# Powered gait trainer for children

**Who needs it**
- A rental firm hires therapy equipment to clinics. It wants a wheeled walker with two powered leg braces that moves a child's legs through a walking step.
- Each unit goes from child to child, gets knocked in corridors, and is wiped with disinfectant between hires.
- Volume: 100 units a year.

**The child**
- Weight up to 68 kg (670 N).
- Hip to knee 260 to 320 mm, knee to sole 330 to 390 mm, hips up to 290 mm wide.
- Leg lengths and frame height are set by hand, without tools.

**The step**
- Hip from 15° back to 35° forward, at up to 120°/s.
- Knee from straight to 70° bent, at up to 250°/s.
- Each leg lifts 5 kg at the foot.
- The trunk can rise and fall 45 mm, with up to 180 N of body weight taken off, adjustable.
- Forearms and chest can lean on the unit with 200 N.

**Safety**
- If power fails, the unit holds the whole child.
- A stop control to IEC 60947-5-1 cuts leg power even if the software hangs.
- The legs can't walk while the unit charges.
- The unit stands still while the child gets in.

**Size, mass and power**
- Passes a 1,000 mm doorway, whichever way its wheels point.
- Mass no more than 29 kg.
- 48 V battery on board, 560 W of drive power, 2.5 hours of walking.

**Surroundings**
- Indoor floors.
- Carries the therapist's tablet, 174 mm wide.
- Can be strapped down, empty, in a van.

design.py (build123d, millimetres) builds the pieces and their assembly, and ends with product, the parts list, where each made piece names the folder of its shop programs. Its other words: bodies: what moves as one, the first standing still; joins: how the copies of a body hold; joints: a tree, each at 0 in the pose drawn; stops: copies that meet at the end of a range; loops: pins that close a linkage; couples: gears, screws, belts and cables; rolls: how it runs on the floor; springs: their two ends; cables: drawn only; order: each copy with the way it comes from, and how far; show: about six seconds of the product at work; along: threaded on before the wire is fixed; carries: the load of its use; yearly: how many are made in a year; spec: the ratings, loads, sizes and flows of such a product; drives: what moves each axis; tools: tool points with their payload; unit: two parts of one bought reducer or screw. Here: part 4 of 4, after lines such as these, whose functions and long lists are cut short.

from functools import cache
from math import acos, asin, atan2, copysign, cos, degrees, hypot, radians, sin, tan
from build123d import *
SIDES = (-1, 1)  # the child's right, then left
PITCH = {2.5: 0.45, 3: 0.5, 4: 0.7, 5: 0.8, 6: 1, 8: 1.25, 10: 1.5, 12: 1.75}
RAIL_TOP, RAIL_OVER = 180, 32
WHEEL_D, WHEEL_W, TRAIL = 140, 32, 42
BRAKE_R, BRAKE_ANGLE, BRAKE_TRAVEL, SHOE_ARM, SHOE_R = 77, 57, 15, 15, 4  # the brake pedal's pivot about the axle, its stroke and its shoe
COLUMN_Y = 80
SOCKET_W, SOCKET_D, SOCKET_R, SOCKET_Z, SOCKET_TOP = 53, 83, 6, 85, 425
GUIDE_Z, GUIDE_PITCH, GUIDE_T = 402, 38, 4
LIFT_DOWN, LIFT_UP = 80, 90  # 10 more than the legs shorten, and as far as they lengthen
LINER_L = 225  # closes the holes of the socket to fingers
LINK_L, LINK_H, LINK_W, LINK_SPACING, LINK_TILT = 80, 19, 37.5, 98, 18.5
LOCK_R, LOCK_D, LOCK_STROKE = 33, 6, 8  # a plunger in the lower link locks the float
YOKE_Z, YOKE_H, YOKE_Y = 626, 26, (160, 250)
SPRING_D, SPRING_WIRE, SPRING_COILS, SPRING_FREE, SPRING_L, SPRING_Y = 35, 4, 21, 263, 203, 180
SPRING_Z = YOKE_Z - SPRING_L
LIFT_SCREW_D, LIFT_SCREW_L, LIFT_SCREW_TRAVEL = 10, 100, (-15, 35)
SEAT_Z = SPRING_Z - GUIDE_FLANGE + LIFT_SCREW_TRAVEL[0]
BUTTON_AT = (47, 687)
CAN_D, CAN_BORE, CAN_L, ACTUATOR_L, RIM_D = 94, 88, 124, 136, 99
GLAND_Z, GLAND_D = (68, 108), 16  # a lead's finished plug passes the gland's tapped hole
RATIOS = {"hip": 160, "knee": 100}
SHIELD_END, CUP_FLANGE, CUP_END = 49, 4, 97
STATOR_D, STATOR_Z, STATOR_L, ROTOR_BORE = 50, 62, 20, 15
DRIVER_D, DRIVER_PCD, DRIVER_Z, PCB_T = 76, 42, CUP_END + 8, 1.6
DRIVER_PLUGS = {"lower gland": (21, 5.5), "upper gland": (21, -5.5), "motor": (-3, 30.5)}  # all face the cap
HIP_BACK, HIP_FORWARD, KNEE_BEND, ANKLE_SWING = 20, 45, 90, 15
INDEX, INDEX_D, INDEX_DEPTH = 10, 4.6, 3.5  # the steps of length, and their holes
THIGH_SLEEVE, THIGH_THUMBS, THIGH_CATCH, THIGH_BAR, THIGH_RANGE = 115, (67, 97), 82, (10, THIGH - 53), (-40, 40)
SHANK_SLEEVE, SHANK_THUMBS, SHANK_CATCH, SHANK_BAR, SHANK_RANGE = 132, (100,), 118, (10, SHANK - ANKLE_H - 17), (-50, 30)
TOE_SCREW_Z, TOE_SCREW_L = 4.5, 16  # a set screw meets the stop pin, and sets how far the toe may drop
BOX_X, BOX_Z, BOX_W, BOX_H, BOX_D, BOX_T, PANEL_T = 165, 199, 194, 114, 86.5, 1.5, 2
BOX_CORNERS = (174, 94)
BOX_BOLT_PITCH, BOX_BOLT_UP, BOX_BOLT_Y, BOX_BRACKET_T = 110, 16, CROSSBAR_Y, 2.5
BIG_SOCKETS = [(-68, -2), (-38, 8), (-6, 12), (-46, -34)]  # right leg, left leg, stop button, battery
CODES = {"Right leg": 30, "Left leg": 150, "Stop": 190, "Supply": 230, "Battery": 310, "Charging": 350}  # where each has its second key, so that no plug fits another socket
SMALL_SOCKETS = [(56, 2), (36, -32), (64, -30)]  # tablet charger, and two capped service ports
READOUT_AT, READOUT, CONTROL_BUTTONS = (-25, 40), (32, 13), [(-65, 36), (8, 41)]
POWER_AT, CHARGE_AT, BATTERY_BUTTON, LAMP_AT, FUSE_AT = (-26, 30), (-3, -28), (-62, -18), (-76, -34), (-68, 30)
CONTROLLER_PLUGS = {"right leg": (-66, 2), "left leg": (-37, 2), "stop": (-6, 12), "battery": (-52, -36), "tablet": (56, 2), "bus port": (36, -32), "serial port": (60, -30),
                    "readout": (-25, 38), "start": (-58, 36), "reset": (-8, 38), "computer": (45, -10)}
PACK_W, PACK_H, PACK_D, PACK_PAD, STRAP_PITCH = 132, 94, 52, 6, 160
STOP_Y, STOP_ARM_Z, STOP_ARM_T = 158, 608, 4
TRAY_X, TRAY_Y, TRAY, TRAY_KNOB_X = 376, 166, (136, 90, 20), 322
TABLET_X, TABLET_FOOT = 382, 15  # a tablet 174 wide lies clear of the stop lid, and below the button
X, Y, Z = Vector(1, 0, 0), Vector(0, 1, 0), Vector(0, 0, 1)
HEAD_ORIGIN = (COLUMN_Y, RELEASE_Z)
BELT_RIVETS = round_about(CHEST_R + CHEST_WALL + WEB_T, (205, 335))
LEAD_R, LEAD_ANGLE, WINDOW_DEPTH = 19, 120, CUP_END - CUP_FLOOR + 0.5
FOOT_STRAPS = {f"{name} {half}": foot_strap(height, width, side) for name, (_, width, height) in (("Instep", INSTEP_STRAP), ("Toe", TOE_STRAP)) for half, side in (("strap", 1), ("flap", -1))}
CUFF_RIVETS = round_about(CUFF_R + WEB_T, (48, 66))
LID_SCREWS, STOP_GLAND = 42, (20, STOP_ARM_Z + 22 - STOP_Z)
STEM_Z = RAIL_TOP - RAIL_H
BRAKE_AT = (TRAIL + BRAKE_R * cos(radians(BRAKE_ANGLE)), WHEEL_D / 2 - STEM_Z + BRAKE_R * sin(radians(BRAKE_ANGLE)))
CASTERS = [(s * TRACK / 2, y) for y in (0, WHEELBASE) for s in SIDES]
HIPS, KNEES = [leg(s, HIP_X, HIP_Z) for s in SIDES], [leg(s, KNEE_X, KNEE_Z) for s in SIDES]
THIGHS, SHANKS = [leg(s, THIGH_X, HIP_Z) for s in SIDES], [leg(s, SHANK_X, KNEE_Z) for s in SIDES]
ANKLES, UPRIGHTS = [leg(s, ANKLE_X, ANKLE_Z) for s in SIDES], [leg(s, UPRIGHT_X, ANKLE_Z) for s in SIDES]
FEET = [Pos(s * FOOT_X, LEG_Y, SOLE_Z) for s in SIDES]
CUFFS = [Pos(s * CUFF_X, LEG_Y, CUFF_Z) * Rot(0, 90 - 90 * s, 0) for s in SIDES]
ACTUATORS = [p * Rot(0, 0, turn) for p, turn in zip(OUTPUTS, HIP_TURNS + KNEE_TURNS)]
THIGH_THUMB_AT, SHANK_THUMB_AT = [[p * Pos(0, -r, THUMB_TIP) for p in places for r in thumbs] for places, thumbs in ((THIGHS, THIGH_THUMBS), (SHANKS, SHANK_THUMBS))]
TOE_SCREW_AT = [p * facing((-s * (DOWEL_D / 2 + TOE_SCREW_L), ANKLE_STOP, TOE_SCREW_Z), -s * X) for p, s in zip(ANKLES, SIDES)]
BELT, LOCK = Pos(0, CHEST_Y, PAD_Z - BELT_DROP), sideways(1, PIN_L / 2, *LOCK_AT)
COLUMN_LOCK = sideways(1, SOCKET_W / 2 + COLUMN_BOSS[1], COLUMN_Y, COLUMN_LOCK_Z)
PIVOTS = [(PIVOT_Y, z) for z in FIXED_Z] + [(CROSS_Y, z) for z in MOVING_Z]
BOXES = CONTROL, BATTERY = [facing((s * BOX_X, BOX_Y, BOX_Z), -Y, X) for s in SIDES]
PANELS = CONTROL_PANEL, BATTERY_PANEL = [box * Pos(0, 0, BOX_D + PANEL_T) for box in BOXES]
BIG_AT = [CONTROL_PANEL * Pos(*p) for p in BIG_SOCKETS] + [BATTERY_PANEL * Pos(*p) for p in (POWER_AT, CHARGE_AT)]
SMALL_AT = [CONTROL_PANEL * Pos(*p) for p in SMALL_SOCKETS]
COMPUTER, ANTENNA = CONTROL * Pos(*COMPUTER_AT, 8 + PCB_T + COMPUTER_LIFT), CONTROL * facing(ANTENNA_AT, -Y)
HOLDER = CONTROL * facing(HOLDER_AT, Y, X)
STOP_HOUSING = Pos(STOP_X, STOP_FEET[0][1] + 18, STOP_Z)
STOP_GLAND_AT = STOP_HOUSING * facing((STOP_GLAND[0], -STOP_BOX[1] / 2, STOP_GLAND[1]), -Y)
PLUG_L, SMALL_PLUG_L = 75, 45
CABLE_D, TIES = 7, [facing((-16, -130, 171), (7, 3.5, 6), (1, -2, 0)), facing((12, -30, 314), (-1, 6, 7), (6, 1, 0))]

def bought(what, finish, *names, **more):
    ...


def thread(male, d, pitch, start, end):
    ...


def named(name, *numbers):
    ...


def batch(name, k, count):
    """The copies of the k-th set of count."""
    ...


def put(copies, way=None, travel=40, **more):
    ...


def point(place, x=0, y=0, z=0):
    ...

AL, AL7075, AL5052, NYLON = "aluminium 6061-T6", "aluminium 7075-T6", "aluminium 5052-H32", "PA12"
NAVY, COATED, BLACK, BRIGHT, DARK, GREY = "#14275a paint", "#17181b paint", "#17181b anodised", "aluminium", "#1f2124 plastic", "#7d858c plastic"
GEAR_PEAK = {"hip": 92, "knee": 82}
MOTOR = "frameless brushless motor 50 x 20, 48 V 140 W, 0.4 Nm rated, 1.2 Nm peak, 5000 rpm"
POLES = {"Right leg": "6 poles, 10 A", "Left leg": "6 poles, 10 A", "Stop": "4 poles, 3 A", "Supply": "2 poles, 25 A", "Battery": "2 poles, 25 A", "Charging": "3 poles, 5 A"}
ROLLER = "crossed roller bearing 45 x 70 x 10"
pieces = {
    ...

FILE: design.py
    **bought("hardened dowel pin ISO 8734 6 m6 x 18", "steel", "Stop pin", material="bearing steel 100Cr6", grams=4),
    **bought("hardened dowel pin ISO 8734 6 m6 x 16", "steel", "Ankle stop pin", material="bearing steel 100Cr6", grams=3.5),
    **bought("set screw M5x16, flat point, with a locking patch", "blackened steel", "Toe screw", material="steel", grams=2, threads=[thread(True, 5, 0.8, 0, -TOE_SCREW_L)]),
    **bought("button head screw ISO 7380 M8x100", "stainless steel", "Gas spring bolt", grams=41, threads=[thread(True, 8, 1.25, -72, -100)]),
    **bought("sealing button head screw M3x10, with an O-ring under its head", "stainless steel", "Cap screw", grams=0.7, threads=[thread(True, 3, 0.5, 0, -10)]),
    **bought("sealing button head screw M4x10, with an O-ring under its head", "stainless steel", "Pillar screw", "Panel screw", grams=1.5, threads=[thread(True, 4, 0.7, 0, -10)]),
    **bought("rubber umbrella valve 25 across, with a stem for a hole of 5", "black rubber", "Battery vent", material="rubber", grams=1),
    **bought(MOTOR, "copper", "Stator", grams=150), **bought(MOTOR, "steel", "Rotor", grams=55),
    **bought(ROLLER, "steel", "Output bearing outer ring", grams=95), **bought(ROLLER, "steel", "Output bearing inner ring", grams=75),
    **bought("BEARING 6901", None, "Rotor bearing inner ring", "Rotor bearing outer ring"),
    **bought("wave spring washer 23.6 x 19.5 x 0.3, four waves, 60 N at 0.6", "steel", "Preload washer", material="spring steel", grams=0.3),
    **bought("shaft seal 50 x 62 x 5, NBR", "black rubber", "Shaft seal", material="rubber NBR", grams=8),
    **bought("ORING 85x1.5", None, "Cap O-ring"),
    **bought("encoder ring magnet 18 x 8 x 3, diametric", "nickel", "Motor encoder magnet", grams=4.5),
    **bought("encoder magnet 4 x 3, diametric", "nickel", "Joint encoder magnet", grams=0.3),
    **bought("hexagon spacer M3x8, male-female", "brass", "Driver spacer", grams=1.5, threads=[thread(True, 3, 0.5, 0, -6), thread(False, 3, 0.5, 8, 1)]),
    **bought("hexagon spacer M3x25, male-female", "brass", "Cap spacer", grams=5, threads=[thread(True, 3, 0.5, 0, -6), thread(False, 3, 0.5, 25, 16)]),
    **bought("hexagon spacer M2.5x11, male-female", "brass", "Computer spacer", grams=1.7, threads=[thread(True, 2.5, 0.45, 0, -5), thread(False, 2.5, 0.45, 11, 3.5)]),
    **bought("hexagon spacer M4x85, aluminium", BRIGHT, "Box pillar", grams=9, threads=[thread(False, 4, 0.7, 0, 12), thread(False, 4, 0.7, 85, 73)]),
    **bought("cable gland M16x1, low, with a sealing ring, for 5 to 8 mm", DARK, "Gland", material="PA6", grams=3, threads=[thread(True, GLAND_D, 1, 0, -5)]),
    **bought("cable gland M10x1, low, with a sealing ring, for 3 to 6 mm", DARK, "Stop gland", material="PA6", grams=3, threads=[thread(True, 10, 1, 0, -5)]),
    **bought("hook-and-loop cable tie 12 wide", "#17181b fabric", "Cable tie", material="fabric", grams=1),
    **bought("self-adhesive cable holder, 42 across", GREY, "Cable holder", material="ABS", grams=5),
    **bought("round spacer 10 x 6.4 x 23", BRIGHT, "Crossbar spacer", material=AL, grams=3),
    **bought("round spacer 22 x 12.5 x 20.9", BRIGHT, "Caster spacer", material=AL, grams=14.5),
    **bought("end plug for 19 x 2 tube", DARK, "Post plug", material="ABS", grams=1),
    **bought("rubber grommet 8.5 x 3", "black rubber", "Grommet", material="rubber", grams=0.6),
    **bought("set screw ISO 4028 M6x16, long dog point", "stainless steel", "Clamp set screw", grams=2.5, threads=[thread(True, 6, 1, 0, 13)]),
    **bought("gland lock nut M10x1", DARK, "Gland nut", material="PA6", grams=0.5, threads=[thread(False, 10, 1, 0, 2.5)]),
    **bought("blanking plug M16x1, with a sealing ring", DARK, "Blanking plug", material="PA6", grams=1.5, threads=[thread(True, GLAND_D, 1, 0, -5)]),
    **bought("lithium-ion battery pack 13S2P 48 V 7 Ah, 20 A, with protection board, thermistor and inhibit input", "#2a62b8 plastic", "Battery pack", grams=1350),
    **bought("single-board computer 65 x 30 with Wi-Fi and an antenna socket, 5 V 2 W", "#1c6b3a plastic", "Computer", grams=12),
    **bought("stub antenna 2.4 GHz, M12, with a coaxial lead", DARK, "Antenna", grams=18, threads=[thread(True, 12, 1, 0, -7)]),
    **{f"{port} socket": {"bought": f"round panel socket M20x1, {poles}, coding {code}, with {'pins' if port == 'Supply' else 'sleeves'}", "finish": DARK, "grams": 14,
                          "threads": [thread(True, 20, 1, 0, -9), thread(True, 18, 1, 3, 11)]} for (port, poles), code in zip(POLES.items(), "ABCDEF")},
    **bought("panel nut M20x1", DARK, "Large socket nut", grams=2, threads=[thread(False, 20, 1, 0, 3)]),
    **{f"{port} plug": {"bought": f"round cable plug, {poles}, coding {code}, with {'sleeves' if port == 'Supply' else 'pins'}", "finish": DARK, "grams": 24,
                        "threads": [thread(False, 18, 1, 3, 11)]} for (port, poles), code in zip(POLES.items(), "ABCDE")},
    **bought("screw cap for the charging socket, with a tether", "#e0b414 plastic", "Charging cap", grams=4, threads=[thread(False, 18, 1, 3, 11)]),
    **bought("round panel socket M12x1, keyed, 4 poles, 3 A", "nickel", "Small socket", grams=8, threads=[thread(True, 12, 1, 0, -9), thread(True, 10, 0.75, 3, 11)]),
    **bought("round cable plug, keyed, 4 poles, 3 A", DARK, "Small plug", grams=9, threads=[thread(False, 10, 0.75, 3, 11)]),
    **bought("screw cap for a small socket", DARK, "Small cap", grams=2, threads=[thread(False, 10, 0.75, 3, 11)]),
    **bought("push button switch 12 mm, 48 V 2 A", "stainless steel", "Push button", grams=8, threads=[thread(True, 12, 1, 0, -9)]),
    **bought("panel fuse holder with fuse 58 V 20 A", DARK, "Fuse holder", grams=8, threads=[thread(True, 12, 1, 0, -9)]),
    **bought("panel nut M12x1", "nickel", "Small panel nut", "Antenna nut", grams=1, threads=[thread(False, 12, 1, 0, 2.5)]),
    **bought("LED indicator 8 mm, 48 V 5 mA", "#c8602a plastic", "Lamp", grams=3, threads=[thread(True, 8, 0.75, 0, -9)]),
    **bought("panel nut M8x0.75", "nickel", "Lamp nut", grams=0.5, threads=[thread(False, 8, 0.75, 0, 3)]),
    **bought("LED readout for a panel, 5 V 20 mA", "#b9f5c4 plastic", "Readout", grams=8),
    **bought("emergency stop switch 22 mm, mushroom head, two break contacts, 24 V 3 A", "#c8281e plastic", "Stop button", grams=45, threads=[thread(True, 22, 1, 0, -13)]),
    **bought("ring nut M22x1", DARK, "Stop button nut", grams=2, threads=[thread(False, 22, 1, 0, 6)]),
    **{name: {"bought": what, **({"finish": "stainless steel"} if what.startswith("ISO7380") else {})} for what, names in {
        "TAPPING 4.2x13": ["Boot screw", "Pad screw", "Housing screw"], "TAPPING 3.5x13": ["Lid screw"], "TAPPING 2.9x6.5": ["Hatch screw"],
        "ISO7380 M3x6": ["Controller screw"], "ISO7380 M4x5": ["Strap screw"],
        "ISO7380 M4x10": ["Guide screw", "Hood screw"], "ISO7380 M4x12": ["Cover screw", "Catch screw"], "ISO7380 M4x16": ["Cuff screw"],
        "ISO7380 M5x6": ["Box screw"], "ISO7380 M5x12": ["Foot screw"], "ISO7380 M6x16": ["Tablet clamp screw"], "ISO7380 M6x35": ["Crossbar bolt"], "ISO7380 M6x50": ["Post screw"],
        "ISO7380 M8x16": ["Arm screw"], "ISO7380 M8x30": ["Saddle bolt"], "ISO7380 M8x35": ["Pan bolt"], "ISO7380 M8x70": ["Head bolt"],
        "ISO10642 M4x20": ["Mount screw"], "ISO10642 M5x20": ["Carriage screw", "Link screw", "Ankle screw"], "ISO10642 M6x25": ["Cheek screw", "Bracket screw", "Knee screw"],
        "ISO4762 M2.5x6": ["Computer screw"], "ISO4762 M3x25": ["Motor screw"], "ISO4762 M5x16": ["Flexspline screw"], "ISO4026 M3x4": ["Hub set screw"],
        "ISO4032 M2.5": ["Computer nut"], "ISO7040 M6": ["Crossbar nut"], "ISO7040 M8": ["Gas spring nut", "Head nut", "Saddle nut", "Pan nut"],
        "ISO7089 M8": ["Gas spring washer"],
        "ISO2338 4x16": ["Mount dowel"], "ISO2338 5x14": ["Link dowel"], "ISO2338 5x55": ["Cuff pin"], "ISO2338 8x50": ["Corner pin"], "ISO2338 8x60": ["Cross tube pin"],
        "CLINCH M4": ["Strap nut"], "CLINCH M5": ["Box nut"], "STANDOFF M3x8": ["Controller standoff"],
        "DIN137 M10": ["Ankle wave washer"], "RIVET 4x5.5": ["Strap rivet"], "RIVET 4x5.6": ["Belt rivet"], "RIVET 4x6.6": ["Cuff rivet"]}.items() for name in names},
}

HANDS, THUMBS = ("right", "left"), ("upper", "lower")
KINDS = [joint for joint in RATIOS for _ in HANDS]
DRIVES = [f"{hand} {joint}" for joint in RATIOS for hand in HANDS]
CORNERS = [f"{end} {hand}" for end in ("front", "rear") for hand in HANDS]
CHEEKS, CARRIAGE_CHEEKS = named("Right head cheek", 1) + named("Left head cheek", 1), named("Right carriage cheek", 1) + named("Left carriage cheek", 1)
BRACES, BRACKETS = ["Right brace-1", "Left brace-1"], ["Right hip bracket-1", "Left hip bracket-1", "Knee bracket-1", "Knee bracket-2"]
HEADS = ["Thigh head-1", "Thigh head-2", "Shank head-1", "Shank head-2"]
TRAYS, PANEL_NAMES = ["Control tray-1", "Battery tray-1"], ["Control panel-1", "Battery panel-1"]
SOCKETS, PLUGS = [f"{port} socket-1" for port in CODES], [f"{port} plug-1" for port in list(CODES)[:5]]
GLANDS = [named("Gland", 1, 2), named("Gland", 3, 4), ["Blanking plug-1", "Gland-5"], ["Blanking plug-2", "Gland-6"]]


def of(k, *names, **counts):
    """The k-th copy of each name, and the k-th set of those given with a count."""
    return [f"{n}-{k + 1}" for n in names] + [c for n, count in counts.items() for c in batch(n.replace("_", " "), k, count)]


def gear(k, part):
    return f"{KINDS[k].title()} {part}-{k % 2 + 1}"


def actuator_case(k):
    return [BRACKETS[k], *GLANDS[k], gear(k, "circular spline"),
            *of(k, "Stop pin", "Shaft seal", "Actuator housing", "Mount dowel", "Output bearing outer ring", "Motor shield", "Motor cup", "Stator", "Preload washer", "Driver board",
                "Cap O-ring", "Actuator cap", "Cap disc", Mount_screw=6, Motor_screw=12, Rotor_bearing_outer_ring=2, Driver_spacer=3, Cap_spacer=3, Cap_screw=3)]


def actuator_output(k):
    return [HEADS[k], gear(k, "flexspline"), *of(k, "Output bearing inner ring", "Output flange", "Link dowel", "Bearing clamp", "Encoder rod", "Joint encoder magnet", "Slide cover", "Catch screw", Flexspline_screw=8, Link_screw=6)]


bodies = {
    "frame": named("Side rail", 1, 2),
    "column": [*CHEEKS, *of(0, "Column", "Column plug", "Gas spring rod", "Release head", "Grommet", "Head hood", "Release button", "Float lock body", "Spring seat", "Float spring", Seat_spacer=4, Column_block=2, Cheek_screw=8, Hood_screw=4, Pivot_pin=2, Pivot_screw=4, Head_bolt=2, Head_nut=2)],
    "lift screw": of(0, "Lift screw", "Spring guide"),
    "float lock": ["Float lock pin-1"],
    "column lock": ["Column lock pin-1"],
    "upper link": ["Float link-1", *named("Link bush", 1, 2, 5, 6)],
    "lower link": ["Float link-2", *named("Link bush", 3, 4, 7, 8)],
    "top frame": [*CARRIAGE_CHEEKS, *actuator_case(0), *actuator_case(1), "Stop gland-1", "Gland nut-1", *of(1, Pivot_pin=2, Pivot_screw=4, Head_bolt=2, Head_nut=2),
                  *of(0, "Tube block", "Saddle hanger", "Cross tube", "Cross tube pin", "Pad board", "Pad foam", "Pad cover", "Chest shell", "Chest liner", "Trunk strap", "Trunk buckle", "Saddle post", "Saddle pan", "Pan bolt",
                      "Pan nut", "Saddle cushion", "Saddle washer", "Stop post", "Post screw", "Stop arm", "Arm screw", "Stop housing", "Stop hatch", "Stop lid", "Stop button", "Stop button nut", "Tablet tray", "Tray knob",
                      "Tablet clamp", "Tablet clamp screw", Float_buffer=2, Belt_rivet=2, Carriage_screw=8, Hanger_spacer=2, Corner_fitting=2, Top_rail=2, Corner_pin=4, End_plug=2, Rear_grip=2, Post_clamp=2, Clamp_insert=5,
                      Post_thumb_screw=2, Clamp_set_screw=2, Pad_post=2, Post_plug=2, Pad_block=2, Strap_keeper=2, Pad_screw=15, Saddle_arm=2, Saddle_bolt=4, Saddle_nut=4, Hip_clamp=4, Clamp_lever=4,
                      Bracket_screw=8, Housing_screw=2, Hatch_screw=2, Lid_screw=4)],
    **{f"{hand} thigh": actuator_output(k) + of(k, Cover_screw=4) for k, hand in enumerate(HANDS)},
    **{f"{hand} lower thigh": actuator_case(k + 2) + of(k, "Thigh bar", Knee_screw=2) for k, hand in enumerate(HANDS)},
    **{f"{hand} shank": actuator_output(k + 2) + of(k, "Cuff shell", "Cuff liner", "Cuff strap", "Cuff pin", Cuff_screw=4, Cuff_rivet=2) for k, hand in enumerate(HANDS)},
    **{f"{hand} lower shank": of(k, "Shank bar", "Ankle block", "Ankle bush", Ankle_screw=2) for k, hand in enumerate(HANDS)},
    **{f"{hand} foot": of(k, "Foot plate", "Foot upright", "Ankle pin", "Ankle wave washer", "Ankle stop pin", "Sole", *FOOT_STRAPS, Foot_screw=2, Strap_rivet=4) for k, hand in enumerate(HANDS)},
    **{f"{hand} {place} thigh thumb": [copy] for k, hand in enumerate(HANDS) for place, copy in zip(THUMBS, of(k, Thigh_thumb_screw=2))},
    **{f"{hand} shank thumb": of(k, "Shank thumb screw") for k, hand in enumerate(HANDS)},
    **{f"{hand} toe screw": of(k, "Toe screw") for k, hand in enumerate(HANDS)},
    **{f"{drive} rotor": [gear(k, "wave generator")] + of(k, "Rotor shaft", "Rotor", "Hub set screw", "Motor encoder magnet", Rotor_bearing_inner_ring=2) for k, drive in enumerate(DRIVES)},
    **{f"{corner} fork": of(k, "Caster fork") for k, corner in enumerate(CORNERS)},
    **{f"{corner} wheel": of(k, "Caster wheel") for k, corner in enumerate(CORNERS)},
    **{f"{corner} brake": of(k, "Caster brake") for k, corner in enumerate(CORNERS)},
}

joins = [
    # TIG welds of the base
    ["Column boss-1", "Column socket-1", "weld"],
    *[j for k in (0, 1) for j in (["Column socket-1", f"Crossbar-{k + 1}", "weld"], [*of(k, "Crossbar", "Side rail"), "weld"], ["Column socket-1", BRACES[k], "weld"],
                                  [BRACES[k], f"Brace foot-{k + 1}", "weld"], [*of(k, "Brace foot", "Side rail"), "weld"])],
    ["Loop tag-1", "Tie-down loop-3", "glue"], ["Spring guide-1", "Lift screw-1", "glue"], ["Grommet-1", "Left head cheek-1", "press"], ["Release button-1", "Head hood-1", "glue"], ["Readout-1", "Control panel-1", "glue"],
    *[[f"Link bush-{n + 1}", f"Float link-{n // 2 % 2 + 1}", "press"] for n in range(8)],
    *[[buffer, "Tube block-1", "glue"] for buffer in named("Float buffer", 1, 2)], ["Cable holder-1", "Control tray-1", "glue"], ["Column plug-1", "Column-1", "glue"],
    # the top frame's tubes are bonded with epoxy, and pinned
    ["Cross tube-1", "Tube block-1", "glue"], *[[tube, f"Corner fitting-{n}", "glue"] for n in (1, 2) for tube in ("Cross tube-1", f"Top rail-{n}")],
    ["Cross tube pin-1", "Tube block-1", "press"], *[[f"Corner pin-{n + 1}", f"Corner fitting-{n % 2 + 1}", "press"] for n in range(4)],
    # knurled inserts, sunk in hot
    *[[f"Clamp insert-{n + 1}", f"Post clamp-{n // 2 + 1}", "press"] for n in range(4)], ["Clamp insert-5", "Tablet tray-1", "press"],
    *[[f"Hip clamp-{n + 1}", f"Top rail-{n // 2 + 1}", "clamp"] for n in range(4)],
    ["Pad foam-1", "Pad board-1", "glue"], ["Pad cover-1", "Pad board-1", "glue"], ["Saddle cushion-1", "Saddle pan-1", "glue"],
    *[[foam, "Battery tray-1", "glue"] for foam in of(0, "Battery pad", Battery_cushion=2)],  # the pack itself lifts out once its strap is off
    ["Chest liner-1", "Chest shell-1", "glue"],
    *[[f"Panel gasket-{k + 1}", PANEL_NAMES[k], "glue"] for k in (0, 1)], ["Battery vent-1", "Battery tray-1", "press"],
    *[[*of(k, a, b), how] for k in (0, 1) for a, b, how in (("Rail cap", "Side rail", "glue"), ("End plug", "Top rail", "glue"), ("Rear grip", "Top rail", "glue"), ("Pad post", "Pad block", "glue"), ("Post plug", "Pad post", "glue"), ("Cuff liner", "Cuff shell", "glue"),
                                                             ("Cuff pin", "Cuff shell", "glue"), ("Sole", "Foot plate", "glue"), ("Ankle bush", "Ankle block", "press"), ("Ankle stop pin", "Foot upright", "press"))],
    *[[*of(k, a, b), how] for k in range(4) for a, b, how in (("Stator", "Motor cup", "glue"), ("Rotor", "Rotor shaft", "glue"), ("Motor encoder magnet", "Rotor shaft", "glue"),
                                                              ("Encoder rod", "Output flange", "glue"), ("Joint encoder magnet", "Encoder rod", "glue"), ("Cap disc", "Actuator cap", "glue"),
                                                              ("Mount dowel", "Actuator housing", "press"), ("Link dowel", "Output flange", "press"), ("Output bearing inner ring", "Output flange", "press"))],
    *[[f"{piece}-{k + 1}", BRACKETS[k], "press"] for k in range(4) for piece in ("Stop pin", "Shaft seal")],
    *[[f"Rotor bearing inner ring-{n + 1}", f"Rotor shaft-{n // 2 + 1}", "press"] for n in range(8)],
    # self-clinching nuts and standoffs
    *[[c, TRAYS[k], "press"] for k in (0, 1) for c in batch("Box nut", k, 2)],
    *[[c, "Control tray-1", "press"] for c in of(0, Controller_standoff=4)], *[[c, "Battery tray-1", "press"] for c in of(0, Strap_nut=2)],
]

TUCKED = {f"{hand} {joint}": angle for hand in HANDS for joint, angle in (("hip", -HIP_BACK), ("knee", 60))}
THUMB_OUT, TOE_SCREW_OUT = 360 * INDEX_DEPTH / PITCH[6], 8 * 360  # far enough to free the bar, and the toe
THUMB_OFF, TOE_SCREW_OFF, LIFT_SCREW_TURNS = 10 * 360, 22 * 360, [360 * mm / PITCH[LIFT_SCREW_D] for mm in LIFT_SCREW_TRAVEL]


def hinge(name, on, moves, at, axis=X, **more):
    return {"name": name, "type": "hinge", "on": on, "moves": moves, "at": list(at), "axis": list(axis), **more}


def slide(name, on, moves, at, span, axis=Z, **more):
    return {"name": name, "type": "slide", "on": on, "moves": moves, "at": list(at), "axis": list(axis), "range": list(span), **more}


def threaded(body, on, place, d, span, **more):
    """A screw that is turned by hand, along the z axis of its place."""
    return {"name": body, "type": "screw", "on": on, "moves": body, "at": list(place.position), "axis": list(place.z_axis.direction), "pitch": PITCH[d], "range": list(span), **more}


joints = [
    slide("column", "frame", "column", (0, COLUMN_Y, SOCKET_TOP), (-LIFT_DOWN, LIFT_UP), holds_by=["Gas spring cylinder-1", "Gas spring rod-1"], after={**TUCKED, "column lock": LOCK_STROKE}),
    slide("column lock", "frame", "column lock", COLUMN_LOCK.position, (0, LOCK_STROKE), X, holds_by=of(0, "Column lock body", "Column lock pin")),

    hinge("float", "column", "upper link", (0, *PIVOTS[0]), range=[-2 * LINK_TILT, 0], after=TUCKED),
    hinge("top frame pivot", "upper link", "top frame", (0, *PIVOTS[2])),
    hinge("lower link pivot", "column", "lower link", (0, *PIVOTS[1])),
    threaded("lift screw", "column", Pos(0, SPRING_Y, SEAT_Z), LIFT_SCREW_D, LIFT_SCREW_TURNS),
    slide("float lock", "column", "float lock", LOCK.position, (0, LOCK_STROKE), -X, holds_by=of(0, "Float lock body", "Float lock pin")),
    *[joint for k, (s, hand) in enumerate(zip(SIDES, HANDS)) for joint in (
        # A straight leg's toe guard meets the crossbar at 16 to 22 degrees, by the settings of column and legs. So the limp leg is swung to it at each fitting,
        # the joint encoders keep that place, and the controller stays 20 mm short of it; the drivers, which read braking current too, stop at a set resistance.
        hinge(f"{hand} hip", "top frame", f"{hand} thigh", HIPS[k].position, -X, range=[-HIP_BACK, HIP_FORWARD]),
        *[threaded(f"{hand} {place} thigh thumb", f"{hand} thigh", THIGH_THUMB_AT[2 * k + j], 6, (0, THUMB_OFF), comes_out=True) for j, place in enumerate(THUMBS)],
        slide(f"{hand} thigh length", f"{hand} thigh", f"{hand} lower thigh", point(THIGHS[k], 0, -THIGH_CATCH, -15), THIGH_RANGE, holds_by=[f"Thigh thumb screw-{2 * k + 1}", f"Thigh bar-{k + 1}"],
              after={"column lock": LOCK_STROKE, "column": 50, **{f"{hand} {place} thigh thumb": THUMB_OUT for place in THUMBS}}),
        hinge(f"{hand} knee", f"{hand} lower thigh", f"{hand} shank", KNEES[k].position, range=[0, KNEE_BEND]),
        threaded(f"{hand} shank thumb", f"{hand} shank", SHANK_THUMB_AT[k], 6, (0, THUMB_OFF), comes_out=True),
        slide(f"{hand} shank length", f"{hand} shank", f"{hand} lower shank", point(SHANKS[k], 0, -SHANK_THUMBS[0], -15), SHANK_RANGE, holds_by=of(k, "Shank thumb screw", "Shank bar"),
              after={"column lock": LOCK_STROKE, "column": 50, f"{hand} shank thumb": THUMB_OUT}),
        threaded(f"{hand} toe screw", f"{hand} lower shank", TOE_SCREW_AT[k], 5, (0, TOE_SCREW_OFF), comes_out=True),
        hinge(f"{hand} ankle", f"{hand} lower shank", f"{hand} foot", ANKLES[k].position, -X, range=[-ANKLE_SWING, ANKLE_SWING], holds_by=of(k, "Ankle wave washer", "Ankle block"),
              after={"column lock": LOCK_STROKE, "column": 50, f"{hand} toe screw": TOE_SCREW_OUT}),
        hinge(f"{hand} hip rotor", "top frame", f"{hand} hip rotor", point(HIPS[k], z=STATOR_Z), -X),
        hinge(f"{hand} knee rotor", f"{hand} lower thigh", f"{hand} knee rotor", point(KNEES[k], z=STATOR_Z)))],
    *[joint for k, (corner, (x, y)) in enumerate(zip(CORNERS, CASTERS)) for joint in (
        hinge(f"{corner} swivel", "frame", f"{corner} fork", (x, y, STEM_Z - 12), Z), hinge(f"{corner} wheel", f"{corner} fork", f"{corner} wheel", (x, y + TRAIL, WHEEL_D / 2)),
        hinge(f"{corner} brake", f"{corner} fork", f"{corner} brake", (x, y + BRAKE_AT[0], STEM_Z + BRAKE_AT[1]), -X, range=[0, BRAKE_TRAVEL], holds_by=of(k, "Caster fork", "Caster brake")))],
]

stops = [
    *[{"joint": "column", "at": at, "between": ["Gas spring rod-1", "Gas spring cylinder-1"]} for at in (-LIFT_DOWN, LIFT_UP)],
    {"joint": "float", "at": 0, "between": ["Float link-1", "Float buffer-1"]}, {"joint": "float", "at": -2 * LINK_TILT, "between": ["Float link-2", "Float buffer-2"]},
    *[{"joint": "lift screw", "at": at, "between": [copy, "Spring seat-1"]} for at, copy in zip(LIFT_SCREW_TURNS, of(0, "Spring guide", "Lift screw"))],
    *[{"joint": "float lock", "at": at, "between": of(0, "Float lock pin", "Float lock body")} for at in (0, LOCK_STROKE)],
    *[{"joint": "column lock", "at": at, "between": of(0, "Column lock pin", "Column lock body")} for at in (0, LOCK_STROKE)],
    *[{"joint": f"{corner} brake", "at": BRAKE_TRAVEL, "between": of(k, "Caster brake", "Caster wheel")} for k, corner in enumerate(CORNERS)],
    *[stop for k, hand in enumerate(HANDS) for stop in (
        *[{"joint": f"{hand} thigh length", "at": at, "between": of(k, "Thigh bar", "Catch screw")} for at in THIGH_RANGE],
        *[{"joint": f"{hand} shank length", "at": at, "between": [f"Shank bar-{k + 1}", f"Catch screw-{k + 3}"]} for at in SHANK_RANGE],
        *[{"joint": f"{hand} ankle", "at": s * ANKLE_SWING, "between": of(k, "Ankle stop pin", "Ankle block")} for s in SIDES])],
]


def actuator_steps(k):
    """One actuator, built on the bench. Its leads come finished, with their glands on; the plugs go in before the board, and on to it from the open end."""
    out, n = SIDES[k % 2] * X, k + 1
    side = point(ACTUATORS[k], x=1) - ACTUATORS[k].position
    bearing = lambda j: [f"Rotor bearing {r} ring-{2 * k + j}" for r in ("inner", "outer")]
    return [
        {"group": f"rotor {n}", "steps": [put(f"Rotor shaft-{n}"), put(f"Rotor-{n}", -out, 60), put(bearing(1), -out, 35), put(bearing(2), out, 20)]},
        {"group": f"motor {n}", "steps": [put(f"Motor cup-{n}"), put(f"Stator-{n}", -out, 45), put(f"Preload washer-{n}", -out, 50), put(f"@rotor {n}", -out, 60), put(f"Motor shield-{n}", -out, 35),
                                          put(gear(k, "wave generator"), -out, 20), put(f"Hub set screw-{n}", side, 10), put(f"Motor encoder magnet-{n}", out, 10), put(of(k, Driver_spacer=3), out, 12)]},
        {"group": f"output {n}", "steps": [put(f"Output flange-{n}"), put(f"Link dowel-{n}", -out, 12), put(of(k, "Output bearing inner ring", "Output bearing outer ring"), out, 15), put(f"Bearing clamp-{n}", out, 10),
                                           put(gear(k, "flexspline"), out, 10), put(of(k, Flexspline_screw=8), out, 50), put(f"Encoder rod-{n}", out, 50), put(f"Joint encoder magnet-{n}", out, 10)]},
        {"group": f"actuator {n}", "steps": [put(f"Actuator housing-{n}"), put(f"Mount dowel-{n}", -out, 12), put(f"@output {n}", -out, 110), put(gear(k, "circular spline"), out, 95), put(f"@motor {n}", out, 100), put(of(k, Motor_screw=12), out, 100),
                                             put(GLANDS[k], side, 12), put(f"Driver board-{n}", out, 25), put(of(k, Cap_spacer=3), out, 30), put(f"@cap {n}", out, 20), put(f"Cap disc-{n}", out, 10), put(of(k, Cap_screw=3), out, 15)]},
    ]


def cap_steps(k):
    return {"group": f"cap {k + 1}", "steps": [put(f"Actuator cap-{k + 1}"), put(f"Cap O-ring-{k + 1}", -SIDES[k % 2] * X, 10)]}


def bracket_steps(k):
    """The seal is pressed in to its shoulder and the stop pin flush, on the bench."""
    out, n = SIDES[k % 2] * X, k + 1
    return {"group": f"bracket {n}", "steps": [put(BRACKETS[k]), put(f"Stop pin-{n}", -out, 20), put(f"Shaft seal-{n}", out, 15)]}


def joint_steps(k):
    out, n = SIDES[k % 2] * X, k + 1
    return [cap_steps(k), *actuator_steps(k), put(f"@actuator {n}", out, 30), put(of(k, Mount_screw=6), -out, 35), put(HEADS[k], -out, 30), put(of(k, Link_screw=6), -out, 25)]


def riveted(copies, places):
    return [put(copy, place.z_axis.direction, 10) for copy, place in zip(copies, places)]


def leg_steps(k):
    out, n = SIDES[k] * X, k + 1
    return [
        bracket_steps(k), put(f"@bracket {n}", -out, 20), put(of(k, Bracket_screw=4), -out, 30), *joint_steps(k),
        put(f"Thigh bar-{n}", -out, 20), put(f"Slide cover-{n}", -out, 10), put(of(k, Cover_screw=4), -out, 15), put(f"Catch screw-{n}", out, 15), put(of(k, Thigh_thumb_screw=2), out, 15),
        bracket_steps(k + 2), put(f"@bracket {n + 2}", out, 20), put(of(k, Knee_screw=2), -out, 30), *joint_steps(k + 2),
        {"group": f"cuff {n}", "steps": [put(f"Cuff shell-{n}"), put(f"Cuff pin-{n}", Z, 60), put(f"Cuff strap-{n}", in_place="threaded"), *riveted(of(k, Cuff_rivet=2), [CUFFS[k] * p for p in CUFF_RIVETS])]},
        put(f"Shank bar-{n}", -out, 20), put(f"Slide cover-{n + 2}", -out, 10), put(f"@cuff {n}", -out, 10), put(of(k, Cuff_screw=4), -out, 20), put(f"Catch screw-{n + 2}", out, 15),
        put(f"Shank thumb screw-{n}", out, 15), put(f"Cuff liner-{n}", Z, 45),
        {"group": f"ankle {n}", "steps": [put(f"Ankle block-{n}"), put(f"Ankle bush-{n}", -out, 25)]}, put(f"@ankle {n}", -out, 20), put(of(k, Ankle_screw=2), out, 25),
        {"group": f"upright {n}", "steps": [put(f"Foot upright-{n}"), put(f"Ankle stop pin-{n}", out, 15)]},
        {"group": f"foot {n}", "steps": [put(f"Foot plate-{n}"), put(f"Sole-{n}", -Z, 10), put(of(k, "Instep strap", "Toe strap"), Z, 35), put(of(k, "Instep flap", "Toe flap"), Z, 35),
                                         *[put(batch("Strap rivet", k, 4)[j::2], s * X, 10) for j, s in enumerate(SIDES)],
                                         put(f"@upright {n}", out, 10), put(of(k, Foot_screw=2), -out, 15)]},
        put(f"@foot {n}", -out, 12), put(f"Ankle wave washer-{n}", out, 10), put(f"Ankle pin-{n}", out, 40), put(f"Toe screw-{n}", -Y, 20),
    ]


def both_sides(copies, travel, count=1):
    """Copies that come in from the right and from the left, in alternating sets of count."""
    return [put([c for j, c in enumerate(copies) if j // count % 2 == k], s * X, travel) for k, s in enumerate(SIDES)]


def box_steps(k, inside, fittings, nuts, plugs):
    n = k + 1
    return [{"group": f"panel {n}", "steps": [put(PANEL_NAMES[k]), put(f"Panel gasket-{n}", Y, 10), put(fittings, -Y, 30), put(nuts, Y, 30)]},
            {"group": f"box {n}", "steps": [put(TRAYS[k]), put(of(k, Box_nut=2), -Y, 90), *inside, put(of(k, Box_pillar=4), -Y, 90), put(of(k, Pillar_screw=4), Y, 15), put(f"Box bracket-{n}", Y, 10),
                                            put(of(k, Box_screw=2), Y, 12), put(f"@panel {n}", -Y, 30), put(of(k, Panel_screw=4), -Y, 15)]},
            put(f"@box {n}", -Y, 70), put(of(k, Crossbar_bolt=2), Z, 40), put(of(k, Crossbar_spacer=2), -Z, 35), put(of(k, Crossbar_nut=2), -Z, 12), put(plugs, -Y, 15)]


# Screws in tapped metal go in with threadlocker; joints that are bolted through have lock nuts.
order = [
    put("Column socket-1"), put("Column boss-1", X, 10), *both_sides(named("Crossbar", 1, 2), 20), *both_sides(named("Side rail", 1, 2), 20), *both_sides(BRACES, 20), put(named("Brace foot", 1, 2), Y, 20),
    put(named("Brace boot", 1, 2), Z, 70), *both_sides(batch("Boot screw", 0, 4), 18),
    *[step for n in range(1, 5) for step in ({"group": f"plug {n}", "steps": [put(f"Rail plug-{n}"), put(f"Caster spacer-{n}", Z, 25)]}, put(f"@plug {n}", -Y if n < 3 else Y, 70))],
    *[put(of(k, "Caster head", "Caster fork", "Caster wheel", "Caster brake"), -Z, 20) for k in range(4)], put(batch("Caster bolt", 0, 4), Z, 45), put(named("Rail cap", 1, 2), Z, 15),
    put(batch("Tie-down loop", 0, 4), Z, 25), *both_sides(batch("Loop screw", 0, 8), 25), put("Loop tag-1", Y, 10),
    {"group": "liner", "steps": [put("Column liner-1"), *[put(f"Slide strip-{k + 1}", path=[[0, -3 * s, 0], [0, 0, LINER_L + 10]]) for k, s in enumerate(SIDES)]]},
    put("@liner", Z, LINER_L + 10), put("Cable guide-1", -Y, 10), put(named("Guide screw", 1, 2), -Y, 30),
    {"group": "gas spring", "steps": [put(["Gas spring cylinder-1", "Gas spring rod-1"]), put("Column block-1", Z, 35), put("Release head-1", Z, 15)]},
    *[{"group": f"link {n}", "steps": [put(f"Float link-{n}"), *both_sides(bodies[name][1:], 15)]} for n, name in ((1, "upper link"), (2, "lower link"))],
    {"group": "carriage", "steps": [put("Tube block-1"), put("Float buffer-1", Z, 10), put("Float buffer-2", -Z, 10), *both_sides(CARRIAGE_CHEEKS, 10), *both_sides(batch("Carriage screw", 0, 8), 25, 4), put("Saddle hanger-1", -Z, 40), put(named("Hanger spacer", 1, 2), Y, 100),
                                    put(named("Head bolt", 3, 4), -X, 75), put(named("Head nut", 3, 4), X, 20), put("Cross tube-1", X, 250), put("Cross tube pin-1", Y, 65),
                                    put("@link 1", Z, 40), put("@link 2", -Y, 60), put(named("Pivot pin", 3, 4), X, 60), *both_sides(batch("Pivot screw", 1, 4), 15)]},
    # With its screw backed out, the seat is hung on one bolt and swung in by the knob against the spring, until the other goes through.
    {"group": "seat", "steps": [put("Spring seat-1"), put("Lift screw-1", -Z, 70), put("Spring guide-1", Z, 35)]},
    {"group": "column", "steps": [put("Column-1"), put("Column plug-1", -Z, 12), put("@gas spring", Z, 690), put("Column block-2", Z, 55), *both_sides(CHEEKS, 10), *both_sides(batch("Cheek screw", 0, 8), 30, 4),
                                  put("@carriage", Y, 60), put(named("Pivot pin", 1, 2), X, 60), put("Float spring-1", -Z, 180), put("@seat", -Z, 130), put(batch("Seat spacer", 0, 4), -Y, 12),
                                  put(named("Head bolt", 1, 2), -X, 75), put(named("Head nut", 1, 2), X, 20),
                                  put("Grommet-1", X, 15), put("Head hood-1", Z, 150), *both_sides(batch("Hood screw", 0, 4), 15, 2), *both_sides(batch("Pivot screw", 0, 4), 18), put("Release button-1", X, 10),
                                  put(of(0, "Float lock body", "Float lock pin"), X, 15)]},
    {"group": "socket cap", "steps": [put("Socket cap-1"), put("Eye spacer-1", Y, 85), put("Eye spacer-2", Y, 45)]},
    put("@column", Z, 350), put("@socket cap", -Z, 30), put("Gas spring washer-1", -Y, 10), put("Gas spring bolt-1", -Y, 105), put("Gas spring washer-2", Y, 20), put("Gas spring nut-1", Y, 20),
    put(of(0, "Column lock body", "Column lock pin"), X, 20),
    *both_sides(named("Corner fitting", 1, 2), 40), put(named("Corner pin", 1, 2), Z, 55), put(named("Top rail", 1, 2), Y, 120), put(named("Corner pin", 3, 4), Z, 55), put(named("End plug", 1, 2), -Y, 40),
    *[step for k, s in enumerate(SIDES) for step in ({"group": f"post clamp {k + 1}", "steps": [put(f"Post clamp-{k + 1}"), put(f"Clamp insert-{2 * k + 1}", Y, 15), put(f"Clamp insert-{2 * k + 2}", s * X, 15)]},
                                                     put(f"@post clamp {k + 1}", Y, 390))],
    *both_sides(named("Clamp set screw", 1, 2), 15),
    put(named("Hip clamp", 1, 3), Y, 175), put(named("Hip clamp", 2, 4), Y, 65), *both_sides(batch("Clamp lever", 0, 4), 40, 2), put(named("Rear grip", 1, 2), Y, 35),
    *leg_steps(0), *leg_steps(1),
    *both_sides(named("Saddle arm", 1, 2), 10), put("Saddle post-1", Y, 40), put(batch("Saddle bolt", 0, 4), -X, 32), put(batch("Saddle nut", 0, 4), X, 15),
    put("Saddle pan-1", Z, 40), put("Pan bolt-1", -X, 38), put("Pan nut-1", X, 15), put("Saddle cushion-1", Z, 10),
    {"group": "belt", "steps": [put("Trunk buckle-1"), put("Trunk strap-1", in_place="threaded")]},
    {"group": "pad", "steps": [put("Pad board-1"), put("Pad foam-1", Z, 10), put("Pad cover-1", Z, 50), put(of(0, "Chest shell", Pad_block=2, Strap_keeper=2), -Z, 10), put(batch("Pad screw", 0, 15), -Z, 18),
                               put(named("Pad post", 1, 2), -Z, 50), put("@belt", -Z, 60), *riveted(of(0, Belt_rivet=2), BELT_RIVETS), put("Chest liner-1", Y, 20)]},
    put("@pad", Z, 170), put(named("Post thumb screw", 1, 2), Y, 18), put(named("Post plug", 1, 2), -Z, 15),
    {"group": "stop lid", "steps": [put("Stop lid-1"), put("Stop button-1", X, 55), put("Stop button nut-1", -X, 40)]},
    {"group": "stop", "steps": [put("Stop arm-1"), put("Stop post-1", Z, 10), put("Arm screw-1", -Z, 20), put("Stop housing-1", Z, 10), put(named("Housing screw", 1, 2), -Z, 18), put("Stop gland-1", -Y, 10),
                                put("Gland nut-1", path=[[0, 24, 0], [0, 0, -STOP_GLAND[1]], [45, 0, 0]]),
                                put("@stop lid", X, 40), put(batch("Lid screw", 0, 4), X, 18), put("Stop hatch-1", -Y, 10), put(named("Hatch screw", 1, 2), -Y, 10),
                                {"group": "tray", "steps": [put("Tablet tray-1"), put("Clamp insert-5", -Z, 15)]}, put("@tray", X, 60),
                                put("Tray knob-1", -Z, 20), put("Tablet clamp-1", Z, 25), put("Tablet clamp screw-1", -Z, 20), put("Saddle washer-1", Z, 10)]},
    put("@stop", -Z, 20), put("Post screw-1", Z, 55),
    {"group": "controller", "steps": [put("Controller board-1"), put(of(0, Computer_spacer=4), -Y, 10), put(of(0, Computer_nut=4), Y, 10)]},
    *box_steps(0, [put(of(0, Controller_standoff=4), Y, 12), put("@controller", -Y, 90), put(of(0, Controller_screw=4), -Y, 90), put("Computer-1", -Y, 90), put(of(0, Computer_screw=4), -Y, 90),
                   put("Antenna-1", -Z, 12), put("Antenna nut-1", Z, 10), put("Cable holder-1", Z, 10)],
               [*SOCKETS[:4], *of(0, "Readout", Small_socket=3, Push_button=2)], of(0, Large_socket_nut=4, Small_panel_nut=5), PLUGS[:4] + of(0, "Small plug", Small_cap=2)),
    *box_steps(1, [put("Battery vent-1", -Z, 10), put(of(0, Strap_nut=2), -Y, 90), put("Battery pad-1", -Y, 90), put(of(0, Battery_cushion=2), -Y, 90), put("Battery pack-1", -Y, 90), put("Battery strap-1", -Y, 90), put(of(0, Strap_screw=2), -Y, 90)],
               [*SOCKETS[4:], "Push button-3", "Fuse holder-1", "Lamp-1"], [*named("Large socket nut", 5, 6), *named("Small panel nut", 6, 7), "Lamp nut-1"], [PLUGS[4], "Charging cap-1"]),
    put(named("Cable tie", 1, 2), in_place="tied"),
]


def cable(d, finish, *stations):
    """stations: (body, point) or (body, point, direction); without one, it heads from the point before to the next."""
    points = [Vector(s[1]) for s in stations]
    chords = [(b - a).normalized() for a, b in zip(points, points[1:])]
    ways = [Vector(s[2]) if len(s) > 2 else before + after for s, before, after in zip(stations, chords[:1] + chords, chords + chords[-1:])]
    return {"d": d, "finish": finish, "through": [[s[0], list(p), list(w.normalized())] for s, p, w in zip(stations, points, ways)]}


def on(body, *points):
    return [(body, p) for p in points]


def at(body, place, where, way=None):
    """A station given in a part's own frame."""
    return (body, point(place, *where), *([point(place, *way) - place.position] if way else []))


def tied(k, x, y):
    return at("frame", TIES[k], (x * CABLE_D / 2, y * CABLE_D / 2, 0), (0, 0, 1))


def leaving(plug, length=PLUG_L, way=1):
    return at("frame", plug, (0, 0, length), (0, 0, way))


def guided(x, y=28):
    return [("frame", (x, y, GUIDE_Z + dz), Z) for dz in (-9, 9)]


def entering(k, z, way=-1):
    return [at(CASES[k], ACTUATORS[k], (r, 0, z), (way, 0, 0)) for r in (CAN_D / 2 + 12, CAN_BORE / 2)[::-way]]


def motor_lead(k, phase):
    """Out through the cup's window, round the board's edge, and down on to its pair of contacts."""
    (u, v), lane = DRIVER_PLUGS["motor"], ACTUATORS[k] * Rot(0, 0, LEAD_ANGLE) * Pos(0, 3 * (1 - phase))
    stations = [((LEAD_R, 0, STATOR_Z + STATOR_L + 4), Z), ((LEAD_R, 0, CUP_END - 2), Z), ((LEAD_R + 6, 0, CUP_END + 4), X), ((34, 0, CUP_END + 4), X), ((40.5, 0, DRIVER_Z + 3), Z), ((38, 0, DRIVER_Z + 13), (-0.3, 0, 1))]
    return cable(1.6, ("red rubber", "yellow rubber", "blue rubber")[phase], *[at(CASES[k], lane, *s) for s in stations],
                 at(CASES[k], ACTUATORS[k], (u + 6 * (phase - 1), v, SOCKET_MOUTH), -Z))


def bus_tail(k, gland, *stations):
    """The cores of a bus lead: from the gland up through the board's notch, and down on to their socket."""
    x, y = DRIVER_PLUGS[gland]
    return cable(3, "black rubber", *[at(CASES[k], ACTUATORS[k], *s) for s in (*stations, ((x + 9, y, SOCKET_MOUTH + 10), -X), ((x, y, SOCKET_MOUTH), -Z))])


def box_lead(box, d, start, end, way=None):
    return cable(d, "black rubber", at("frame", box, start, way), at("frame", box, end, way))


SHEATH, PANEL_Z, PACK_Z, PLUG_Z = "#c4cad6 rubber", BOX_D + PANEL_T, BOX_T + PACK_PAD + PACK_D, 8 + PCB_T
CASES, SOCKET_MOUTH = ["top frame", "top frame", "right lower thigh", "left lower thigh"], DRIVER_Z + PCB_T + 10
PANEL_PARTS = {**{name: (*p, 16) for name, p in zip(("right leg", "left leg", "stop", "battery", "tablet", "bus port", "serial port"), BIG_SOCKETS + SMALL_SOCKETS)},
               "readout": (*READOUT_AT, 14), "start": (*CONTROL_BUTTONS[0], 20), "reset": (*CONTROL_BUTTONS[1], 20)}

harness = [
    # right leg, left leg, stop button, battery
    cable(CABLE_D, SHEATH, leaving(BIG_AT[0]), *on("frame", (-212, -148, 186), (-156, -166, 176), (-81, -156, 159)), tied(0, -1, 1), *on("frame", (9, -103, 226), (13, -64, 280)), tied(1, -1, 0.6), *guided(-20),
          *on("column", (-64, 35, 469), (-112, 80, 495)), *on("top frame", (-170, 150, 500), (-234, 250, 493), (-264, 350, 515)), *entering(0, GLAND_Z[0])),
    cable(CABLE_D, SHEATH, leaving(BIG_AT[1]), *on("frame", (-206, -150, 192), (-204, -188, 152), (-166, -200, 118), (-99, -178, 115), (-45, -148, 138)), tied(0, 1, -1), *on("frame", (22, -100, 219), (26, -64, 277)),
          tied(1, 1, 0.6), *guided(20), *on("column", (48, 35, 455), (125, 80, 468)), *on("top frame", (223, 150, 441), (305, 230, 405), (318, 320, 440), (290, 380, 525)), *entering(1, GLAND_Z[0])),
    cable(CABLE_D - 1, SHEATH, leaving(BIG_AT[2]), *on("frame", (-176, -146, 196), (-160, -180, 160), (-115, -178, 136), (-54, -152, 144)), tied(0, -1, -1), *on("frame", (15, -108, 221), (19, -71, 281)), tied(1, 0, -1.2),
          *guided(-3), *on("column", (-24, 10, 525), (8, 20, 594)), *on("top frame", (110, 55, 621), (222, 80, 627)), at("top frame", STOP_GLAND_AT, (0, 0, 12), (0, 0, -1)), at("top frame", STOP_GLAND_AT, (0, 0, -5), (0, 0, -1)),
          at("top frame", STOP_HOUSING, (STOP_GLAND[0], 0, -10.5), (0, 0, 1))),
    cable(CABLE_D, SHEATH, leaving(BIG_AT[3]), *on("frame", (-186, -143, 162), (-137, -152, 156), (-70, -144, 152)), tied(0, 1, 1), *on("frame", (36, -130, 197), (100, -146, 218)), leaving(BIG_AT[4], way=-1)),
    # from each hip down to its knee: 300 lies free between the glands, a loop that stays slack with the longest thigh swung right back
    *[cable(CABLE_D, SHEATH, *entering(k, GLAND_Z[1], 1), *on(f"{HANDS[k]} thigh", *bow[:2]), *on(CASES[k + 2], *bow[2:]), *entering(k + 2, GLAND_Z[1]))
      for k, bow in enumerate([[(-340, 365, 550), (-340, 368, 503), (-312, 455, 475), (-300, 482, 447)], [(336, 399, 544), (366, 436, 508), (356, 499, 486), (318, 510, 452)]])],
    # the tablet's charging lead follows the stop button's cable
    cable(4, SHEATH, leaving(SMALL_AT[0], SMALL_PLUG_L), *on("frame", (-113, -98, 228), (-119, -66, 260)), *[at("frame", HOLDER, (0, y, 6), (0, 1, 0)) for y in (-8, 8)],
          *on("frame", (-125, 36, 290), (-122, 10, 330), (-80, -24, 350), (-24, -6, 358)), *guided(6),
          *on("column", (-16, 16, 524), (14, 26, 588)), *on("top frame", (112, 61, 616), (222, 80, 619), (320, 95, 640)), ("top frame", (TABLET_X, TRAY_Y - 28, STOP_ARM_Z + 24), Y)),
    # bonds the control box to the frame
    cable(2.5, "black rubber", leaving(CONTROL_PANEL * Pos(BOX_CORNERS[0] / 2, -BOX_CORNERS[1] / 2), 2.2), *on("frame", (-66, -54, 180), (-22, -48, 205), (-28, -15, 228), (-52, 45, 232), (-90, 86, 212)),
          ("frame", (BOX_BOLT_PITCH / 2 - BOX_X, BOX_BOLT_Y, RAIL_TOP + BOX_BRACKET_T + 3.3), -Z)),
    # Bowden wire of the gas spring
    cable(2, "black rubber", ("column", (41, BUTTON_AT[0], BUTTON_AT[1] + 15), Z), *on("column", (48, 54, 718), (55, 72, 715)), ("column", (42, *HEAD_ORIGIN), -X), ("column", (10, *HEAD_ORIGIN), -X)),
    # in the actuators
    *[motor_lead(k, phase) for k in range(4) for phase in range(3)],
    *[bus_tail(k, "upper gland", ((CAN_BORE / 2, 0, GLAND_Z[1]), -X), ((36, -3, GLAND_Z[1] + 9), Z)) for k in range(4)],
    *[bus_tail(k, "lower gland", ((CAN_BORE / 2, 0, GLAND_Z[0]), -X), ((34, 3, GLAND_Z[0] + 12), Z), ((34, 5, DRIVER_Z), Z), ((37, 5.5, SOCKET_MOUTH), Z)) for k in (0, 1)],
    # in the control box
    *[box_lead(CONTROL, 5 if "leg" in name or name == "battery" else 3, (x, y, PANEL_Z - behind), (*CONTROLLER_PLUGS[name], PLUG_Z), (0, 0, -1)) for name, (x, y, behind) in PANEL_PARTS.items()],
    cable(2.5, "black rubber", at("frame", COMPUTER, (10, -11.5, 9.4), (0, 0, 1)), at("frame", COMPUTER, (10, -22.7, 21), (0, -1, 0)), at("frame", COMPUTER, (10, -34, 9.4), (0, 0, -1)),
          at("frame", CONTROL, (*CONTROLLER_PLUGS["computer"], PLUG_Z), (0, 0, -1))),
    cable(1.4, "black rubber", at("frame", ANTENNA, (0, 0, -7), (0, 0, -1)), at("frame", CONTROL, (-12, -20, 62)), at("frame", CONTROL, (22, 16, 48)), at("frame", COMPUTER, (3, 11, 1.4), (0, 0, -1))),
    # in the battery box: plus through the fuse, minus, and a pair each for charger, switch and lamp
    cable(3.5, "red rubber", *[at("frame", BATTERY, p, way) for p, way in (((-PACK_W / 2, 28, 34), (-1, 0, 0)), ((-89, 29, 51), (0, 0, 1)), ((FUSE_AT[0] - 4.5, FUSE_AT[1], PANEL_Z - 20), (1, 0, 0)))]),
    box_lead(BATTERY, 3.5, (FUSE_AT[0] + 4.5, FUSE_AT[1], PANEL_Z - 20), (POWER_AT[0] - 8.5, POWER_AT[1], PANEL_Z - 13)),
    *[box_lead(BATTERY, d, (max(x, -62), cell, PACK_Z), (x, y, PANEL_Z - behind)) for d, cell, (x, y), behind in ((3.5, 18.5, POWER_AT, 16), (4, -37, CHARGE_AT, 16), (3, -18.5, BATTERY_BUTTON, 20), (3, -37, LAMP_AT, 16))],
    # from the charging socket's third pole to the pack's inhibit input
    box_lead(BATTERY, 1.6, (CHARGE_AT[0] + 5, -37, PACK_Z), (CHARGE_AT[0] + 5, CHARGE_AT[1], PANEL_Z - 16)),
]

STEP = [((0, 58, 14), (10, 10, 0), 0), ((28, 72, 0), (2, 4, 2), -1), ((33, 46, 0), (-6, 2, 8), -3), ((16, 8, 0), (-13, 4, 14), -6)]
LIFTED, UPRIGHT = (14, 28, 14), (0, 0, 0)
WALK = [(0, (LIFTED, UPRIGHT, 0)), *[(k // 4 % 2, STEP[k % 4]) for k in range(1, 17)], (0, (LIFTED, *STEP[1][1:])), (0, (UPRIGHT, UPRIGHT, 0))]


def stride(k, swinging, standing, sunk):
    legs = zip((HANDS[k], HANDS[1 - k]), (swinging, standing))
    return {"float": sunk, **{f"{hand} {joint}": angle for hand, angles in legs for joint, angle in zip(("hip", "knee", "ankle"), angles)}}


product = {
    "name": "Pediatric gait rehabilitation walker robot",
    "yearly": 100,
    "pieces": pieces,
    "bodies": bodies,
    "joins": joins,
    "joints": joints,
    "stops": stops,
    "loops": [{"between": ["lower link", "top frame"], "at": [0, *PIVOTS[3]], "axis": list(X)}],
    "couples": [{"follows": f"{drive} rotor", "drive": drive, "ratio": -RATIOS[KINDS[k]], "between": [gear(k, "wave generator"), gear(k, "flexspline")], "unit": True} for k, drive in enumerate(DRIVES)],
    # Hip: 0.4 Nm x 160 x 0.7 is 45 Nm, over the gear's 40; knee: 0.4 Nm x 100 x 0.7. The drivers keep to the gears' peaks. Speeds: 4000 and 5000 rpm.
    "drives": [{"joint": drive, "by": of(k, "Stator", "Rotor"), "rated": 40 if k < 2 else 28, "peak": GEAR_PEAK[KINDS[k]], "speed": 150 if k < 2 else 300, "brake": False} for k, drive in enumerate(DRIVES)],
    "tools": [{"on": f"Foot plate-{k + 1}", "at": list(point(FEET[k], 0, -40)), "payload_kg": 5} for k in (0, 1)],
    "springs": [{"copy": "Float spring-1", "from": ["lift screw", [0, SPRING_Y, SPRING_Z]], "to": ["top frame", [0, SPRING_Y, YOKE_Z]]}],
    "rolls": {"along": [0, -1, 0], "wheels": [[f"{corner} wheel", f"Caster wheel-{k + 1}"] for k, corner in enumerate(CORNERS)]},
    # 48 V: battery pack (20 A; the switch works its protection board), 20 A fuse, battery lead, controller board, which keeps the four joints together under 20 A.
    # The charger's plug ties the charging socket's third pole to minus; the protection board then holds the pack's output off, so the legs can't walk on the charger's lead.
    # 48 V to each leg: 10 A fuse, a relay that breaks 20 A at 200 V DC, and a transistor in series, across which 100 ohm charge the drivers first.
    # Leg cable and jumper: 4 x 0.75 mm2 and a CAN pair, a core and an 8.5 A contact for each half of a pole; 3.3 A rated and 8 A peak a joint.
    # Each motor: three leads from its driver board (14 A peak, on two contacts each), which reads each phase's current both ways,
    # carries both angle sensors and makes its own 12 V and 3.3 V. The joints have no brakes or fans.
    # 12 V 0.5 A, on the controller board: through one break contact of the stop button (stop cable) to the relays' coils, and through the other to the transistors' gate drive.
    # Either cuts the legs at full current with no firmware. The controller reads both contacts and each leg before and after its transistor, and won't start if one has stuck.
    # 5 V 3 A, on the controller board: computer (with its antenna under the box), readout and tablet lead. 3.3 V 0.8 A: its controller, CAN and the start and reset buttons.
    "cables": harness,
    "order": order,
    "show": [{"move": {**stride(swing, *pose), "roll": 67 * n}, "seconds": 0.32, "steady": True} for n, (swing, pose) in enumerate(WALK)],
    "carries": [{"on": ["Saddle cushion-1"], "newtons": 670}],
    "spec": {"grams": 29000, "volts": 48, "watts": 560, "run_hours": 2.5},
}
